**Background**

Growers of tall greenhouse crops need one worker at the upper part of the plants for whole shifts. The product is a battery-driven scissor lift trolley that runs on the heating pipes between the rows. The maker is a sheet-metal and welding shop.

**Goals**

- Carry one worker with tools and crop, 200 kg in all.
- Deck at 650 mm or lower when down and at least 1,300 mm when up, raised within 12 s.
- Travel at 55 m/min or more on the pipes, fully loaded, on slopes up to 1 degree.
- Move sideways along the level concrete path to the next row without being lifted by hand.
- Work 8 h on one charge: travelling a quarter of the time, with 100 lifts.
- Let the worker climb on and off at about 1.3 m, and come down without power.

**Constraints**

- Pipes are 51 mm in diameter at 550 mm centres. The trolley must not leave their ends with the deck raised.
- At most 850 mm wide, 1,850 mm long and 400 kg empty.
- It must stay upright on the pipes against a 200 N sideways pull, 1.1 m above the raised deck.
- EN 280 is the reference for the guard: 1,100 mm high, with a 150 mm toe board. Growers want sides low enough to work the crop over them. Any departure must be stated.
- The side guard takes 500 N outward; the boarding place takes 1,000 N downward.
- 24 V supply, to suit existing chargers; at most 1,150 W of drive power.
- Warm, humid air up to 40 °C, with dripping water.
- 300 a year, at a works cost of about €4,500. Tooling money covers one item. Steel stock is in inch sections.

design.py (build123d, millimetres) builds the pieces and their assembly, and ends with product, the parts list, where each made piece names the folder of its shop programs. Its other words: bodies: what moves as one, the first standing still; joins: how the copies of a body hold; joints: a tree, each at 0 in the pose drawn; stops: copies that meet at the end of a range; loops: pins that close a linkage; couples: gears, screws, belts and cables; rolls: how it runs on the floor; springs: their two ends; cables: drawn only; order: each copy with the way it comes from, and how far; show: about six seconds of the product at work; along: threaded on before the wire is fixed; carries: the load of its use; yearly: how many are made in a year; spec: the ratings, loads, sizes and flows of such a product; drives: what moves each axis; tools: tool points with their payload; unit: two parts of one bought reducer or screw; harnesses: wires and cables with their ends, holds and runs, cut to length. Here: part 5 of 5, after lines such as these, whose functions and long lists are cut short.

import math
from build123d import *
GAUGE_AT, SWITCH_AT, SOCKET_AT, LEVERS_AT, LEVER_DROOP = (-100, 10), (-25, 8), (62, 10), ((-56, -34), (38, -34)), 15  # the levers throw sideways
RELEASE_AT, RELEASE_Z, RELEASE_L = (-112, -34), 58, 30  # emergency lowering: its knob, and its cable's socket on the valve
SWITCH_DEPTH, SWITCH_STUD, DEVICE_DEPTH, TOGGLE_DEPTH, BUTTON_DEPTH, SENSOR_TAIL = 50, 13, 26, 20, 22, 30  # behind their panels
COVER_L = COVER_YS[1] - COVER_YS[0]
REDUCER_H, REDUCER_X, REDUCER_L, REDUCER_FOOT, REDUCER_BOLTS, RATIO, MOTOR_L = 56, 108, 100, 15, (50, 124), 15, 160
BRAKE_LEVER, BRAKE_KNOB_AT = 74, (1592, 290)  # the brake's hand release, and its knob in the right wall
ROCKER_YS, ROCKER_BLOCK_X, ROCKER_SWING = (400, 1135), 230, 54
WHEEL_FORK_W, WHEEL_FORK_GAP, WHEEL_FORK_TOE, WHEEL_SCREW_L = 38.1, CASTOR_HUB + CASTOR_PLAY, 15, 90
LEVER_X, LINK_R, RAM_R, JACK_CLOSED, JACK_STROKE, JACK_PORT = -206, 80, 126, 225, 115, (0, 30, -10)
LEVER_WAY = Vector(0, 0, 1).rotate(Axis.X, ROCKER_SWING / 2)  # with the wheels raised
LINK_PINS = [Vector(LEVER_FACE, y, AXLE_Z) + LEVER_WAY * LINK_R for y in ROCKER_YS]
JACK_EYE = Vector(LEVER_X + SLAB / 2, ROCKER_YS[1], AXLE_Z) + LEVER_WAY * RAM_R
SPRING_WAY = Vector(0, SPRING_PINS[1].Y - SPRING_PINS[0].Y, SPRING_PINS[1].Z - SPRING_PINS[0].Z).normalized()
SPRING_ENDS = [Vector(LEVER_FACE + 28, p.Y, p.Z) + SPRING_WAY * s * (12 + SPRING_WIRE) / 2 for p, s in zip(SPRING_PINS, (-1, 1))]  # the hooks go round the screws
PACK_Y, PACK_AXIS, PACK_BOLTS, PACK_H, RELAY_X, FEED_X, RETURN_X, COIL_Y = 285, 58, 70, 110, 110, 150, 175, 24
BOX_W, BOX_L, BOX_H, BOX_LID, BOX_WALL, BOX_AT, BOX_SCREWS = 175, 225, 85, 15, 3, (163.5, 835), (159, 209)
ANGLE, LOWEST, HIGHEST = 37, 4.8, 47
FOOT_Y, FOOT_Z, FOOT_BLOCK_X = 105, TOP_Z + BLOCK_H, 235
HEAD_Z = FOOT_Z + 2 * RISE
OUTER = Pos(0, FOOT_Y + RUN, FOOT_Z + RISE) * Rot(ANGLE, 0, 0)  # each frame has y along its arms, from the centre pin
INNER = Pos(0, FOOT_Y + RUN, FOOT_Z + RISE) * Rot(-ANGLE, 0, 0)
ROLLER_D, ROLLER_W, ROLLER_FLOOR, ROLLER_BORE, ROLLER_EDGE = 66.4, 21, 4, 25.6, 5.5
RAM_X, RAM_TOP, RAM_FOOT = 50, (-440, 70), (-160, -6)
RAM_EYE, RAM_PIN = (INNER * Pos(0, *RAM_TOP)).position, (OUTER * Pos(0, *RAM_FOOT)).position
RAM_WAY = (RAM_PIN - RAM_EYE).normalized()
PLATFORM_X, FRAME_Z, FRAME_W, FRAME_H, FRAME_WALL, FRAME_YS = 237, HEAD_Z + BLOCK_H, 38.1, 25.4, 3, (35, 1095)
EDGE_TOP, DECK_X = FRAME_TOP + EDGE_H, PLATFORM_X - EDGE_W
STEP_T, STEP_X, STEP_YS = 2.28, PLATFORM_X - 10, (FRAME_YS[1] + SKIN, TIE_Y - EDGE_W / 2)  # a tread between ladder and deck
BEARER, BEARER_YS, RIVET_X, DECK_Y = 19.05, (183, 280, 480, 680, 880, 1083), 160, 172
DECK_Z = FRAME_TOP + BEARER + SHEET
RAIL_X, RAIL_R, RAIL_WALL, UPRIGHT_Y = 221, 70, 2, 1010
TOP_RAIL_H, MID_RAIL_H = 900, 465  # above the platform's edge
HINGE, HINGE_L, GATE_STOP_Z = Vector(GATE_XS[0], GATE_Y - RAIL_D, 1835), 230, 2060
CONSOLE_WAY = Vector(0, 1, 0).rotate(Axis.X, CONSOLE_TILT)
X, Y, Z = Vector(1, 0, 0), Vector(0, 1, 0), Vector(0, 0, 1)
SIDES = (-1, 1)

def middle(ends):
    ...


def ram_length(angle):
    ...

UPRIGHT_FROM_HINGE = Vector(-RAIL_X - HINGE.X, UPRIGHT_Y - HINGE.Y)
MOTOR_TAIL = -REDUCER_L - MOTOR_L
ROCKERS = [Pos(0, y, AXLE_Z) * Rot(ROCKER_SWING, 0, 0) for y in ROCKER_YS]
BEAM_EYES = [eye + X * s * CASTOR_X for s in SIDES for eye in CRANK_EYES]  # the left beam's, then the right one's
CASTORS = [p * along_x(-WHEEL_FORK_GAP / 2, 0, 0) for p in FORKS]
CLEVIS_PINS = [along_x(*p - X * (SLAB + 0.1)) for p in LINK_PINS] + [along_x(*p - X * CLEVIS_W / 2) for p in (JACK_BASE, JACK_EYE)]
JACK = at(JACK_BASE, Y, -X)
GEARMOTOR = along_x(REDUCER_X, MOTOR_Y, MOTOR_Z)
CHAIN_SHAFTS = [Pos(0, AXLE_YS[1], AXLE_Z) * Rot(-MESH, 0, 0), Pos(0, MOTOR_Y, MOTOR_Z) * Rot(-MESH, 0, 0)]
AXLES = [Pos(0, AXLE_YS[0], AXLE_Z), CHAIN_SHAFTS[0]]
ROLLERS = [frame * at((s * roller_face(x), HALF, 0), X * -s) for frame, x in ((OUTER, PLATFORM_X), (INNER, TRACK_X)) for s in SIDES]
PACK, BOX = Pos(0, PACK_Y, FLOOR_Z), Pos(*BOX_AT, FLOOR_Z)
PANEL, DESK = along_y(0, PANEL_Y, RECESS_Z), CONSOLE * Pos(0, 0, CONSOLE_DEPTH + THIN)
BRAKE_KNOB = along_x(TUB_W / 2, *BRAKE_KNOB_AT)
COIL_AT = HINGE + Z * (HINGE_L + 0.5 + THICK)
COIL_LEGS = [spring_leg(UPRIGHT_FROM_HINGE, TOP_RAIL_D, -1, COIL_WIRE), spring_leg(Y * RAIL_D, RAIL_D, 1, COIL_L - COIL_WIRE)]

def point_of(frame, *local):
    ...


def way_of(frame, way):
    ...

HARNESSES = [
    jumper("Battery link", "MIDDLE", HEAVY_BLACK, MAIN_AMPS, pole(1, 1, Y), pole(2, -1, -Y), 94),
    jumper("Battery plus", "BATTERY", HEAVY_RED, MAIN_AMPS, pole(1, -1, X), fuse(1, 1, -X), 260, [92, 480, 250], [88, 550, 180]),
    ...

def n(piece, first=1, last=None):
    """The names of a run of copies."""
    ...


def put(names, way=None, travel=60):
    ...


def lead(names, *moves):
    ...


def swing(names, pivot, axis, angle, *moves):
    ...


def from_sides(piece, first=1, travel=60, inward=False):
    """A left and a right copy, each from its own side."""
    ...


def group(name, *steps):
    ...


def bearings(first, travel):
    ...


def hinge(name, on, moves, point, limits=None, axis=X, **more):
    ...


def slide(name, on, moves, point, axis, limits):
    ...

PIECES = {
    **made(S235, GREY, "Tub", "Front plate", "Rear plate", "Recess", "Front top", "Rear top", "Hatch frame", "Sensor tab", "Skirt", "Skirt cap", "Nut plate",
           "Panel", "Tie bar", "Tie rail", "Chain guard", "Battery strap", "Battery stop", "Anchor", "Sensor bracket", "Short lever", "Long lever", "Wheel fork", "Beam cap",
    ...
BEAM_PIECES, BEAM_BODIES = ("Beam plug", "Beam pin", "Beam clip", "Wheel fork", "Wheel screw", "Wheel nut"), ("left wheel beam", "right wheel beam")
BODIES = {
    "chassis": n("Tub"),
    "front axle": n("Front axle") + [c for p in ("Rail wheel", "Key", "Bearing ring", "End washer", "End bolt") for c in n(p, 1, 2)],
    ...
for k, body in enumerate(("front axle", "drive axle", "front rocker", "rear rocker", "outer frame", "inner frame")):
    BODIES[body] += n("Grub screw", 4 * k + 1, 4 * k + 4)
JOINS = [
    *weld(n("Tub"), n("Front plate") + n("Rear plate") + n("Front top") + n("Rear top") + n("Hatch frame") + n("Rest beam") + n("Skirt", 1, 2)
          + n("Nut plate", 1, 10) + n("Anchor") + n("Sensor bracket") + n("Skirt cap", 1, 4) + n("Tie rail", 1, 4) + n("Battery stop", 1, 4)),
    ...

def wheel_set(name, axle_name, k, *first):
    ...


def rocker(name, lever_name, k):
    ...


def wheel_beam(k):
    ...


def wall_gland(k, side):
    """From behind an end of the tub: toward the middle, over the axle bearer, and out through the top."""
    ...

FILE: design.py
def through_hatch(piece, first, last, off, side, along=0):
    """Copies under a ledge of the tub: off their seat, toward the middle, along, and out through the top."""
    return lead(n(piece, first, last), off, Vector(-side * 70, along), Z * 250)


def pin_in(k):
    """From the wall's side, so that its circlip faces the hatch."""
    return lead(n("Clevis pin", k), X * -29, Z * (245 - CLEVIS_PINS[k - 1].position.Z), Vector(90, 30), Z * 120)


OUTER_UP, OUTER_ALONG, INNER_UP, INNER_ALONG = [way_of(frame, way) for frame in (OUTER, INNER) for way in (Z, Y)]
ORDER = sum([
    # the chassis is welded
    put(n("Tub")), put(n("Track nut", 1, 8) + n("Shoe nut") + n("Shoe nut", 4) + n("Strap nut", 1, 4) + n("Switchgear nut", 1, 4), -Z, 30),
    put(n("Nut plate", 1, 8) + n("Guard nut", 1, 2), Z, 40), put(n("Nut plate", 9, 10), -Y, 200), put(n("Anchor") + n("Sensor bracket") + n("Battery stop", 1, 4), Z, 40),
    put(n("Axle bearer"), -Y, 150), put(n("Axle bearer", 2) + n("Stile shelf", 1, 2), Y, 150),
    from_sides("Tie rail", inward=True), from_sides("Tie rail", 3, inward=True), put(n("Skirt"), X), put(n("Skirt", 2), -X),
    lead(n("Hatch frame"), Z * -12, Y * 1450), lead(n("Rest beam"), Z * -14, Y * -850),
    put(n("Skirt cap") + n("Skirt cap", 4), -Y), put(n("Skirt cap", 2, 3), Y), put(n("Sensor tab", 1, 2), -Z, 30),
    group("front face", put(n("Front plate")), put(n("Recess"), Y), put(n("Panel nut", 1, 4), Y)), put(["@front face"], -Y, 100), put(n("Rear plate"), Y),
    put(n("Front top"), Z), group("rear top", put(n("Rear top")), put(n("Shoe nut", 2, 3), -Z)), put(["@rear top"], Z),
    group("front bumper", put(n("Bumper")), put(n("Bumper stud", 1, 3), Y)), put(["@front bumper"], -Y, 120), lead(n("Bumper nut", 1, 3), Y * 25, Z * -60),
    group("rear bumper", put(n("Bumper", 2)), put(n("Bumper stud", 4, 6), -Y)), put(["@rear bumper"], Y, 120), lead(n("Bumper nut", 4, 6), Y * -25, Z * -60),
    *[group(f"tie bar {k}", put(n("Tie bar", k)), put(n("Front nut", k), Y, 30)) + lead([f"@tie bar {k}"], Y * 100, X * s * -75, Y * 150, Z * 200) for k, s in enumerate(SIDES, 1)],
    put(n("Front screw", 1, 2), -Y),
    *[group(f"shoe {k}", put(n("Shoe plate", k)), put(n("Shoe socket", k), Z)) + put([f"@shoe {k}"], Z) for k in (1, 2)],
    put(n("Shoe bolt", 1, 4), Z),
    # glands, sensors and panel
    through_hatch("Gland", 4, 4, Z * -30, 0, 100), through_hatch("Large gland", 1, 1, Z * -30, 0, 100), put(n("Gland nut", 12, 13), Z),
    wall_gland(9, -1), wall_gland(10, 1), lead(n("Gland nut", 14, 15), X * 10, Z * 80, X * 120),
    put(n("Brake knob"), X), lead(n("Switch nut", 6), X * -120, Y * -200, Z * 100),
    group("down sensor", put(n("Proximity sensor")), put(n("Sensor nut"), Z)), lead(["@down sensor"], Z * -35, Y * -130, Z * 100), put(n("Sensor nut", 2), Z),
    group("up sensor", put(n("Proximity sensor", 2)), put(n("Sensor nut", 3), Y)), lead(["@up sensor"], Y * -30, X * 70, Z * 250),
    through_hatch("Sensor nut", 4, 4, Y * 30, -1),
    group("top sensor", put(n("Proximity sensor", 3)), put(n("Sensor nut", 5), Z)), lead(["@top sensor"], Z * -30, X * 70, Z * 100), put(n("Sensor nut", 6), Z),
    *[group(f"rail sensor {k}", put(n("Rail sensor", k)), put(n("Rail sensor nut", 2 * k), Z)) + lead([f"@rail sensor {k}"], Z * 46, Vector(30, -s * 12), Z * 150)
      for k, s in enumerate(SIDES, 1)], put(n("Rail sensor nut", 1, 4)[::2], -Z),
    group("panel", put(n("Panel")), put(n("Main switch") + n("Switch handle"), -Y), put(n("Charging socket") + n("Battery gauge"), -Y), put(n("Fixing ring", 1, 2), Y),
          put(n("Switch contacts"), Y), put(n("Lever switch", 1, 2), Y), put(n("Switch nut", 1, 2), -Y), put(n("Lever grip", 1, 2), (-Y).rotate(Axis.X, LEVER_DROOP)),
          put(n("Release knob"), -Y), put(n("Switch nut", 5), Y)),
    put(["@panel"], -Y, 200), put(n("Panel screw", 1, 4), -Y),
    # running gear and transfer wheels go in from below
    wheel_set("front wheels", "Front axle", 1), put(["@front wheels"], -Z, 150),
    wheel_set("drive wheels", "Drive axle", 3, put(n("Key", 5), way_of(AXLES[1], Z)), put(n("Sprocket"), X, 230), put(n("Sprocket screw"), way_of(AXLES[1], Z))),
    put(["@drive wheels"], -Z, 150),
    rocker("front rocker", "Short lever", 1), rocker("rear rocker", "Long lever", 2), wheel_beam(1), wheel_beam(2),
    group("transfer frame", put(["@left wheel beam"]), put(["@front rocker"], -Z), put(n("Beam pin"), -X), put(["@rear rocker"], -Z), put(n("Beam pin", 2), -X),
          put(["@right wheel beam"], Z, 120), put(n("Beam pin", 3, 4), -X, 40), put(n("Beam clip", 1, 4), X, 15)),
    put(["@transfer frame"], -LEVER_WAY, 200), put(n("Block bolt", 1, 16), -Z),
    pin_in(2), lead(n("Link washer", 2), X * 60, Z * 250), swing(n("Rocker link"), LINK_PINS[1], X, -11, X * 60, Z * 75, (Y * -320).rotate(Axis.X, -11), Z * 100),
    through_hatch("Link washer", 1, 1, Z * 50, -1), pin_in(1), lead(n("Jack barrel") + n("Jack rod"), Z * 40, Vector(60, 30), Z * 200), pin_in(3), pin_in(4),
    lead(n("Clevis clip", 1, 4) + n("Eye screw") + n("Anchor screw"), X * 60, Y * 30, Z * 250),
    put(n("Return spring"), SPRING_WAY.rotate(Axis.X, 90)),
    # travel drive
    group("gearmotor", put(n("Reducer") + n("Reducer output") + n("Motor stator") + n("Motor armature") + n("Motor brake") + n("Release switch")),
          put(n("Key", 6), way_of(CHAIN_SHAFTS[1], Z)), put(n("Sprocket", 2), X), put(n("Sprocket screw", 2), way_of(CHAIN_SHAFTS[1], Z))),
    lead(["@gearmotor"], Z * 30, Vector(20, -50), Z * 250), put(n("Reducer bolt", 1, 4), -Z),
    [{"put": n("Chain"), "in_place": "opened"}], group("guard", put(n("Chain guard")), from_sides("Guard cheek")), put(["@guard"], -Z, 120), put(n("Guard bolt", 1, 2), -Z),
    # power pack, switchgear and motor board
    group("power pack", put(n("Pump block") + n("Oil tank")), put(n("Pump motor") + n("Start relay"), X), put(n("Lowering valve") + n("Selector valve"), Z),
          put(n("Flange screw", 1, 8)[::2], -X, 180), put(n("Flange screw", 1, 8)[1::2], X)),
    swing(["@power pack"], point_of(PACK, -190, 0, PACK_AXIS), Y, -30, Vector(0, 25, 10), Z * 50, Vector(30, 0, 25), Z * 200), put(n("Pack bolt", 1, 2), -Z),
    lead(n("Contactor"), X * -25, Z * 250), lead(n("Fuse block"), X * -60, Z * 250), through_hatch("Switchgear bolt", 1, 4, Z * 110, 1),
    group("board box", put(n("Board box")), put(n("Small gland") + n("Small gland", 8) + n("Gland", 1, 3) + n("Power gland"), -Y),
          put(n("Gland nut", 1, 4) + n("Gland nut", 11) + n("Power gland nut"), Y, 15),
          put(n("Small gland", 2, 7) + n("Power gland", 2), Y), put(n("Gland nut", 5, 10) + n("Power gland nut", 2), -Y, 15),
          put(n("Motor board"), Z, 100), put(n("Board screw", 9, 16), Z, 100)),
    lead(["@board box"], Z * 25, X * -70, Y * 170, Z * 250), put(n("Box screw", 1, 4), -Z),
    # each battery goes straight down through its own hatch
    put(n("Battery", 1, 2), Z, 230), put(n("Battery strap", 1, 2), Z, 230), put(n("Strap bolt", 1, 4), Z, 250), put(n("Hatch gasket"), Z, 20),
    # the two scissor frames are welded, then pinned together
    group("inner frame", put(n("Arm", 3)), put(n("Inner boss"), -X), put(n("Inner doubler"), INNER_UP), put(n("Ram cheek"), X), put(n("Side sleeve"), X),
          put(n("Head shaft"), X, 150), put(n("Cross tube", 1, 2), X, 420), put(n("Inner brace"), X),
          put(n("Ram cheek", 2), X), put(n("Side sleeve", 2), -X), put(n("Arm", 4), X, 120), put(n("Inner boss", 2), X), put(n("Inner doubler", 2), INNER_UP),
          put(n("Arm cap", 5) + n("Arm cap", 7), -INNER_ALONG), put(n("Arm cap", 6) + n("Arm cap", 8), INNER_ALONG),
          from_sides("Pivot bush"), from_sides("Pivot bush", 3)),
    group("rams", put(n("Ram barrel") + n("Ram seal") + n("Ram plunger")), put(n("Link pipe"), X),
          put(n("Ram barrel", 2) + n("Ram seal", 2) + n("Ram plunger", 2), X), put(n("Burst valve"), X), put(n("Port plug"), -X)),
    group("ram beam", put(n("Ram beam")), put(n("Ram fork", 1, 4), OUTER_UP)),  # its four eyes are reamed in line now, while both ends are open
    group("scissor", put(n("Arm")), put(n("Outer boss"), -X), put(n("Outer doubler"), -OUTER_UP),
          put(n("Foot shaft") + n("Upper roller shaft") + n("Outer brace"), X, 150), put(n("Arm", 2), X, 120), put(n("Outer boss", 2), X),
          put(n("Outer doubler", 2), -OUTER_UP), put(n("Foot doubler", 1, 2), OUTER_UP), put(["@ram beam"], -OUTER_UP, 80),
          put(n("Arm cap") + n("Arm cap", 3), -OUTER_ALONG), put(n("Arm cap", 2) + n("Arm cap", 4), OUTER_ALONG),
          from_sides("Front rest", inward=True), put(n("Rest pad", 3, 4), OUTER_UP),
          put(["@inner frame"], -INNER_ALONG, 900), put(n("Pivot shim", 1, 2), OUTER_UP),
          from_sides("Centre pin", travel=80), from_sides("End washer", 5, inward=True), from_sides("End bolt", 5, inward=True),
          swing(["@rams"], RAM_PIN, X, -8, (RAM_WAY * -500).rotate(Axis.X, -8)), from_sides("Ram pin"), from_sides("Circlip", travel=12, inward=True),
          put(n("Middle sleeve"), -RAM_WAY), put(n("Ram shaft"), X, 330), from_sides("End washer", 7), from_sides("End bolt", 7),
          put(n("Lower roller shaft"), X, 450),
          *[group(f"roller {k}", put(n("Roller", k)), put(n("Roller shim", k), X * -s)) + put([f"@roller {k}"], X * s) for k, s in enumerate(SIDES * 2, 1)],
          bearings(9, 60), bearings(11, 60)),
    put(["@scissor"], Z, 100), lead(n("Block bolt", 17, 20), Z * 90, Y * -250),
    *[group(f"{side} track".lower(), put(n(f"{side} track")), put(n(f"{side} rest"), -Y)) + put([f"@{side} track".lower()], X * s, 80) for side, s in zip(("Left", "Right"), SIDES)],
    put(n("Track screw", 1, 8) + n("Rest pad", 1, 2), Z, 110),
    # the platform is welded and fitted out, then run onto the upper rollers
    group("gate", put(n("Gate")), put(n("Gate bar") + n("Hinge barrel"), -Y), put(n("Gate toe plate"), Y)),
    group("platform", put(n("Cross beam")), from_sides("Side beam"), put(n("Nut plate", 11, 12), -Y, 160), put(n("Post"), Z), put(n("Cross beam", 2), -Z), put(n("Tie bridge"), -Z),
          put(n("Beam cap", 1, 2), -Y), put(n("Beam cap", 3, 4), Y), put(n("Upper track", 1, 2), -Z), put(n("Track tie") + n("Track stub", 1, 2) + n("Deck edge", 1, 2), Z), put(n("Step"), Z),
          put(n("Post foot"), Z, 1100), put(n("Deck bearer", 1, 6), Z), from_sides("Gusset"), put(n("Front toe plate", 1, 2) + n("Stay lug", 1, 2), Z),
          from_sides("Side toe plate"), put(n("Mid rail"), Y), put(n("Top rail"), Y),
          put(n("Hinge lug", 1, 2), -UPRIGHT_FROM_HINGE.normalized()), put(n("Gate stop") + n("Tool box"), Y), put(n("Carrier sleeve"), -Y), put(n("Carrier bar"), X, 160), put(n("Carrier hook"), -Y),
          put(n("Neck"), Z), put(n("Console plate"), CONSOLE_WAY), put(n("Front hoop"), Z),
          from_sides("Stub plug"), from_sides("Stub plug", 3),
          from_sides("Flat plug"), put(n("Flat plug", 3, 4), -Y), put(n("Flat plug", 5, 6), Y), from_sides("Lug plug"), from_sides("Lug plug", 3, inward=True), put(n("Grommet"), Y, 15),
          put(n("Deck"), Y, 1000), put(n("Rivet", 1, 12) + n("Grip mat") + n("Step mat"), Z, 30), put(n("Pedal base") + n("Pedal treadle"), Z, 200), put(n("Pedal bolt", 1, 2), Z), put(n("Pedal nut", 1, 2), -Z),
          swing(["@gate"], HINGE, Z, -90, X * 100, Z * 1000), lead(n("Lower hinge screw"), Z * -35, Y * -40, X * -150), put(n("Gate spring"), Z, 30), put(n("Upper hinge screw"), Z, 100),
          put(n("Case standoff", 1, 4) + n("Board standoff", 1, 4), CONSOLE_WAY), put(n("Case screw", 1, 4) + n("Board screw", 1, 4), -CONSOLE_WAY, 20)),
    lead(["@platform"], Y * -340, Z * 150), lead(n("Block bolt", 21, 24), Z * -90, Y * -250),
    # cables and hoses are laid under the raised scissor, and everything is closed
    put(n("Console gasket"), CONSOLE_WAY, 80), put(n("Console board"), CONSOLE_WAY), put(n("Board screw", 5, 8), CONSOLE_WAY),
    group("console", put(n("Console case")), from_sides("Console end", inward=True), put(n("Stop button") + n("Stop head"), CONSOLE_WAY), put(n("Push button", 1, 3) + n("Signal lamp"), CONSOLE_WAY),
          put(n("Button nut", 1, 4), -CONSOLE_WAY), put(n("Stop contacts") + n("Potentiometer") + n("Direction switch"), -CONSOLE_WAY, 90),
          put(n("Switch nut", 3, 4), CONSOLE_WAY), put(n("Speed knob"), CONSOLE_WAY)),
    put(["@console"], CONSOLE_WAY, 80), put(n("Case screw", 5, 8), CONSOLE_WAY),
    swing(n("Box lid"), point_of(BOX, BOX_W / 2, 0, BOX_H), Y, 21, Vector(-5, 0, 10), Y * 140, Z * 33, Vector(-25, 0, 8), Vector(-50, 0, 40), Z * 100, Y * -350),
    lead(n("Lid screw", 1, 4)[::2], Z * 200, Y * -250, Z * 30), lead(n("Lid screw", 1, 4)[1::2], Z * 30, X * -160, Z * 170, Y * -250, Z * 30),
    lead(n("Cover", 2), Z * 1.5, Y * -COVER_L, Z * 70), put(n("Cover"), Z, 70), put(n("Cover screw", 1, 16) + n("Cover plug", 1, 3), Z, 110),
    put(n("Service bar"), X, 540), put(n("Spring cotter", 1, 2), Y, 40),
    group("ladder", put(n("Ladder stile")), put(n("Ladder rung", 1, 3), X), put(n("Ladder stile", 2), X), put(n("Stile plug", 1, 2), Z)),
    put(["@ladder"], Z, 220), from_sides("Ladder bolt"), from_sides("Ladder nut", inward=True),
], [])

SWING = [LOWEST - ANGLE, HIGHEST - ANGLE]
STROKE = [round(ram_length(a) - ram_length(ANGLE), 2) for a in (LOWEST, HIGHEST)]
JACK_TRAVEL = round(2 * RAM_R * math.sin(math.radians(ROCKER_SWING / 2)), 1)
GATE_OPEN, PAYLOAD = 97.48, 200

product = {
    "name": "Greenhouse pipe-rail scissor lift trolley",
    "yearly": 300,
    "pieces": PIECES,
    "bodies": BODIES,
    "joins": JOINS,

    "joints": [
        hinge("travel", "chassis", "drive axle", AXLES[1].position),
        hinge("front axle", "chassis", "front axle", AXLES[0].position),
        hinge("reducer output", "chassis", "reducer output", GEARMOTOR.position),
        hinge("armature", "chassis", "armature", GEARMOTOR.position),
        hinge("scissor foot", "chassis", "outer frame", (0, FOOT_Y, FOOT_Z), SWING),
        hinge("scissor centre", "outer frame", "inner frame", OUTER.position, [2 * a for a in SWING], -X),
        hinge("platform pivot", "inner frame", "platform", (0, FOOT_Y, HEAD_Z), SWING),
        hinge("ram swing", "inner frame", "ram barrels", RAM_EYE, [-12, 12]),
        slide("lift", "ram barrels", "right plunger", RAM_PIN + X * RAM_X, RAM_WAY, STROKE),
        slide("second ram", "ram barrels", "left plunger", RAM_PIN - X * RAM_X, RAM_WAY, STROKE),
        hinge("rear rocker", "chassis", "rear rocker", ROCKERS[1].position, [0, ROCKER_SWING], -X),
        hinge("front rocker", "chassis", "front rocker", ROCKERS[0].position, [0, ROCKER_SWING], -X),
        hinge("rocker link", "rear rocker", "rocker link", LINK_PINS[1], [0, ROCKER_SWING]),
        hinge("jack swing", "chassis", "jack barrel", JACK.position, [-1, 4]),
        slide("transfer", "jack barrel", "jack rod", JACK_EYE, Y, [0, JACK_TRAVEL]),  # its full stroke lifts the rail wheels 22 off the floor
        hinge("gate", "platform", "gate", HINGE, [0, GATE_OPEN], -Z),
        *[hinge(body, "rear rocker", body, eye, [0, ROCKER_SWING]) for body, eye in zip(BEAM_BODIES, BEAM_EYES[1::2])],
        *[hinge(f"transfer wheel {k}", BEAM_BODIES[k > 2], f"transfer wheel {k}", point_of(p, 0, 0, WHEEL_FORK_GAP / 2), axis=way_of(p, Z))
          for k, p in enumerate(CASTORS, 1)],
        *[hinge(f"roller {k}", "outer frame" if k < 3 else "inner frame", f"roller {k}", point_of(p, 0, 0, ROLLER_W / 2)) for k, p in enumerate(ROLLERS, 1)],
    ],
    "loops": [
        *[{"type": "slot", "between": ["platform" if k < 3 else "chassis", f"roller {k}"], "at": point_of(p, 0, 0, ROLLER_W / 2), "axis": X, "along": Y}
          for k, p in enumerate(ROLLERS, 1)],  # the rollers roll in their tracks
        {"between": ["right plunger", "outer frame"], "at": RAM_PIN + X * RAM_X, "axis": X},
        {"between": ["left plunger", "outer frame"], "at": RAM_PIN - X * RAM_X, "axis": X},
        {"between": ["rocker link", "front rocker"], "at": LINK_PINS[0], "axis": X},
        *[{"between": [body, "front rocker"], "at": eye, "axis": X} for body, eye in zip(BEAM_BODIES, BEAM_EYES[::2])],
        {"between": ["jack rod", "rear rocker"], "at": JACK_EYE, "axis": X},
    ],
    "couples": [
        {"follows": "reducer output", "drive": "travel", "between": ["Sprocket-2", "Sprocket-1"], "belt": "Chain-1"},
        {"follows": "armature", "drive": "reducer output", "ratio": RATIO, "between": ["Motor armature-1", "Reducer output-1"], "unit": True},
    ],
    "stops": [
        {"joint": "lift", "at": STROKE[0], "between": ["Outer doubler-2", "Rest pad-2"]},  # the rams are still 5 from closed
        {"joint": "lift", "at": STROKE[0], "between": ["Arm-4", "Rest pad-4"]},
        {"joint": "lift", "at": STROKE[1], "between": ["Ram plunger-2", "Ram barrel-2"]},
        {"joint": "gate", "at": 0, "between": ["Gate-1", "Gate stop-1"]},
        {"joint": "gate", "at": GATE_OPEN, "between": ["Gate-1", "Top rail-1"]},
    ],
    "springs": [
        {"copy": "Return spring-1", "from": ["chassis", SPRING_ENDS[0]], "to": ["rocker link", SPRING_ENDS[1]]},
        {"copy": "Gate spring-1", "from": ["platform", COIL_AT + COIL_LEGS[0][1]], "to": ["gate", COIL_AT + COIL_LEGS[1][1]]},
    ],
    # It stands on its flanges, as on the concrete path; in the row the treads run on the pipes, at 1 m/s
    "rolls": {"along": -Y, "wheels": [["front axle", "Rail wheel-1", "Rail wheel-2"], ["travel", "Rail wheel-3", "Rail wheel-4"]], "driven_by": "travel"},
    "drives": [
        # The treads pull 260 N on the pipes, and 360 at peak; the trolley is for level rows, and its alarm sounds from 2 degrees of tilt
        {"joint": "travel", "by": ["Motor stator-1", "Motor armature-1"], "rated": 13, "peak": 18, "speed": 1200, "brake": True},  # at 17 and 24 A
        # Both plungers, piped together, at the motor's 165 bar and the relief valve's 180. Oil shut in by seat valves is the rams' brake
        {"joint": "lift", "by": ["Ram barrel-2", "Ram plunger-2"], "rated": 26500, "peak": 28900, "speed": 24, "brake": True},
        {"joint": "transfer", "by": ["Jack barrel-1", "Jack rod-1"], "rated": 5000, "peak": 5650, "speed": 120, "brake": True},
    ],
    "tools": [{"on": "Deck-1", "at": [0, (DECK_Y + FRAME_YS[1]) / 2, DECK_Z], "payload_kg": PAYLOAD}],
    "carries": [{"on": ["Deck-1"], "newtons": round(PAYLOAD * 9.81)}],
    "cables": [{"d": 5, "finish": "black plastic",  # emergency lowering, worked from the front of the chassis
                "through": [["chassis", point_of(PANEL, *RELEASE_AT, -DEVICE_DEPTH), Y], ["chassis", point_of(PACK, -RELEASE_L, -COIL_Y, PACK_H + RELEASE_Z), X]]},
               {"d": 5, "finish": "black plastic",  # frees the brake, so that a trolley without power can be pushed
                "through": [["chassis", point_of(BRAKE_KNOB, 0, 0, -DEVICE_DEPTH), -X], ["chassis", point_of(GEARMOTOR, 0, BRAKE_LEVER, MOTOR_TAIL), -X]]}],
    "harnesses": HARNESSES,
    "order": ORDER,
    "show": [
        {"move": {"lift": STROKE[0]}, "seconds": 1.5},
        {"move": {"gate": 85}, "seconds": 0.5},
        {"move": {"gate": 0}, "seconds": 0.5},
        {"move": {"transfer": 75}, "seconds": 0.4},
        {"move": {"transfer": 0}, "seconds": 0.4},
        {"move": {"travel": 540}, "seconds": 1.5},
        {"move": {"lift": STROKE[1]}, "seconds": 2},
        {"move": {"travel": 0, "lift": 0}, "seconds": 1.5},
    ],
    "spec": {
        "size": [750, 1645, 2405],
        "grams": 300000,
        "volts": 24, "watts": 1150,
        "loads": [{"on": "Top rail-1", "newtons": 500, "way": X, "at": [RAIL_X, 600, EDGE_TOP + TOP_RAIL_H]},  # a person leaning on the rail
                  {"on": "Step-1", "newtons": 1000, "way": -Z, "at": [0, middle(STEP_YS), FRAME_Z + STEP_T]}],  # a person boarding
    },
}
